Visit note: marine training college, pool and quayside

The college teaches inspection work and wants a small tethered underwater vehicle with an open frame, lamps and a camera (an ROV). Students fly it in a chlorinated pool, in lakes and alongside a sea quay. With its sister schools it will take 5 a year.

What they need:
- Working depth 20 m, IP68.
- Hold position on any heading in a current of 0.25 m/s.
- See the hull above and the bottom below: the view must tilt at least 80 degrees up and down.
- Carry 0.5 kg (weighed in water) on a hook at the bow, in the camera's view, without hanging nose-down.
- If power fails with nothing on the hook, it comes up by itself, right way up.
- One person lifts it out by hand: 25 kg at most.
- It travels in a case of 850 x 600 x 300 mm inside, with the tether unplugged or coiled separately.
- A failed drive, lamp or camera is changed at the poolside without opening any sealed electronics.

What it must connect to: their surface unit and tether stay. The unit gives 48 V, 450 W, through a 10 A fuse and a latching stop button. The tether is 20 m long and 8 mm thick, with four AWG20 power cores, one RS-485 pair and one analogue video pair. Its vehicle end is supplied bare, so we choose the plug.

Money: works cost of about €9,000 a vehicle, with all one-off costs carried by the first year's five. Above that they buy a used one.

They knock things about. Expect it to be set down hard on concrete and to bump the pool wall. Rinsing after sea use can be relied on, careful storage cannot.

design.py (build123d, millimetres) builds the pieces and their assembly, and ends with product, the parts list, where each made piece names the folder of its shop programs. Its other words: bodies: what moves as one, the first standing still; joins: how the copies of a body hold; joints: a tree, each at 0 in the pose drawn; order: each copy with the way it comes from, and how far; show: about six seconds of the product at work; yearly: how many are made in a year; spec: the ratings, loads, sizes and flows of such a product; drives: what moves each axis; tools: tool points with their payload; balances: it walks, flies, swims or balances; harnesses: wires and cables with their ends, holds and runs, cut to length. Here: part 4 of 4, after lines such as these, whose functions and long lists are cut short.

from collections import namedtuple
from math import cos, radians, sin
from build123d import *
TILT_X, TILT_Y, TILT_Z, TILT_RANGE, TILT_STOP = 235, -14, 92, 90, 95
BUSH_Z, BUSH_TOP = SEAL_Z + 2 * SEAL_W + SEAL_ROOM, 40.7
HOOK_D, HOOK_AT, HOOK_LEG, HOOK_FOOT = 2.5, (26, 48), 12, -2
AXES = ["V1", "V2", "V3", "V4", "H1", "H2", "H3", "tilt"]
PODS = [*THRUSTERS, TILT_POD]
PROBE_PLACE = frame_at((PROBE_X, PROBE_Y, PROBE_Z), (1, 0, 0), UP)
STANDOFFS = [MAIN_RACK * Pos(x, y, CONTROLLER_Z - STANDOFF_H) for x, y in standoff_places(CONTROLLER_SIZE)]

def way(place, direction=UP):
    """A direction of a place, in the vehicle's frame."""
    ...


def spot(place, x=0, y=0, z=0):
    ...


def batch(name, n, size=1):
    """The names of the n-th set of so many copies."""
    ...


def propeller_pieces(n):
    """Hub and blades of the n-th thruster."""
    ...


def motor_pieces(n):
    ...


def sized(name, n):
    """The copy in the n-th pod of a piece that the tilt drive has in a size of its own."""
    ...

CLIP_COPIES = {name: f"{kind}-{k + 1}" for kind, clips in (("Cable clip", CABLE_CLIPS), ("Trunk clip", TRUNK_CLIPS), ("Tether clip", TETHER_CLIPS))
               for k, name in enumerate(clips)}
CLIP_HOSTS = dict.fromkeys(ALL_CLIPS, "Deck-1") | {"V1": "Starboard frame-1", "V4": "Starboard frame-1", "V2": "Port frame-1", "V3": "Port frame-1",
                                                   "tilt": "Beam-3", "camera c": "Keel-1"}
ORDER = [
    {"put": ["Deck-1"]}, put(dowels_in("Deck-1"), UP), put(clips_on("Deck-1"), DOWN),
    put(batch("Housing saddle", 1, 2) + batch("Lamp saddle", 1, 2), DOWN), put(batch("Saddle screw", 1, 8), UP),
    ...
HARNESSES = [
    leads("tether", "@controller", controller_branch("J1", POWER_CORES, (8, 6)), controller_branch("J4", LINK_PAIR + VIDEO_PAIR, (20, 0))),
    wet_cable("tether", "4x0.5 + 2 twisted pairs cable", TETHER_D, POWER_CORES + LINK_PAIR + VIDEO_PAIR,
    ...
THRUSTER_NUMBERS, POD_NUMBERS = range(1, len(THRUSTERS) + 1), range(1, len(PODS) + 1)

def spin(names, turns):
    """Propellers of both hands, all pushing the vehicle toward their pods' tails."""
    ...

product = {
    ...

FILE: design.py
    "joins": [
        *([piece, f"Pod head-{n}", "press"] for n in POD_NUMBERS for piece in [f"Sleeve bearing-{n}", *batch("Lip seal", n, 2)]),
        *([f"Circlip-{n}", f"Pod head-{n}", "snap"] for n in POD_NUMBERS),
        *([clip, sized("Shaft", n), "snap"] for n in POD_NUMBERS for clip in batch("Shaft clip", n, 2)),
        ["Tilt drive pin-1", "Tilt shaft-1", "press"], ["Stop pin-1", "Tilt bracket-1", "press"],
        *([blade, propeller_pieces(n)[0], "solder"] for n in THRUSTER_NUMBERS for blade in propeller_pieces(n)[1:]),  # silver-brazed by torch
        ["Hook-1", "Probe-1", "solder"],  # both legs of this eye are silver-brazed by torch
        ["Camera clamp-1", "Camera body-1", "clamp"], ["Guide tie-1", "Tether guide-1", "tie"],
        *([post, "Main tray-1", "press"] for post in batch("Standoff", 1, len(STANDOFFS))),  # self-clinching
        *([f"Leak probe-{n}", tray, "glue"] for n, tray in enumerate(["Main tray-1", "Side tray-1", "Side tray-2"], 1)),
        *([f"Thermal pad-{n}", f"Side tray-{n}", "glue"] for n in (1, 2)),
        *([insert, "Main float-1", "glue"] for insert in batch("Float insert", 1, 4)),
        *([sleeve, "Rear float-1", "glue"] for sleeve in batch("Float sleeve", 1, 2)),
        *([f"Housing clamp-{n}", piece, "clamp"] for n in (1, 2) for piece in ("Housing tube-1", f"Housing saddle-{n}")),
        *([f"Lamp clamp-{n}", f"{piece}-{n}", "clamp"] for n in (1, 2) for piece in ("Lamp body", "Lamp saddle")),
        *([f"Side clamp-{n}", piece, "clamp"] for n, can in zip((1, 2, 3, 4), (3, 1, 4, 2)) for piece in (f"Side can-{can}", f"Side saddle-{n}")),
        *([CLIP_COPIES[name], host, "press"] for name, host in CLIP_HOSTS.items()),
        ["Hand grip-1", "Starboard frame-1", "press"], ["Hand grip-2", "Port frame-1", "press"],  # the tape is stretched as it is wound, and fuses to itself
    ],
    "joints": [{"name": name, "type": "hinge", "on": "frame", "moves": f"{name} rotor", "at": spot(pod, z=BUSH_Z), "axis": way(pod),
                **({"range": [-TILT_RANGE, TILT_RANGE]} if name == "tilt" else {})} for name, pod in zip(AXES, PODS)],
    "drives": [*({"joint": AXES[n - 1], "by": motor_pieces(n), "rated": 0.25, "peak": 0.31, "speed": 1400 * 6} for n in THRUSTER_NUMBERS),
               {"joint": "tilt", "by": motor_pieces(len(PODS)), "rated": 1, "peak": 2, "speed": 60}],
    "tools": [{"on": "Probe-1", "at": spot(PROBE_PLACE, z=sum(HOOK_AT) / 2), "payload_kg": 0.5}],
    "balances": True,
    "order": ORDER,
    "harnesses": HARNESSES,
    "show": [
        {"light": True, "seconds": 0.5},
        {"move": spin(AXES[:4], 2) | {"tilt": -TILT_RANGE}, "seconds": 1.5},
        {"move": spin(AXES[:4], 3) | spin(["H1", "H2"], 3) | {"tilt": 0}, "seconds": 1.5},
        {"move": spin(AXES[:4], 4) | spin(["H1"], 5) | spin(["H2"], 1) | spin(["H3"], 3) | {"tilt": 35}, "seconds": 1.5},
        {"move": spin(AXES[:4], 2) | {"tilt": 0}, "seconds": 1.2},
    ],
    "spec": {"grams": 18100, "volts": 48, "watts": 450, "ip": 68},
}
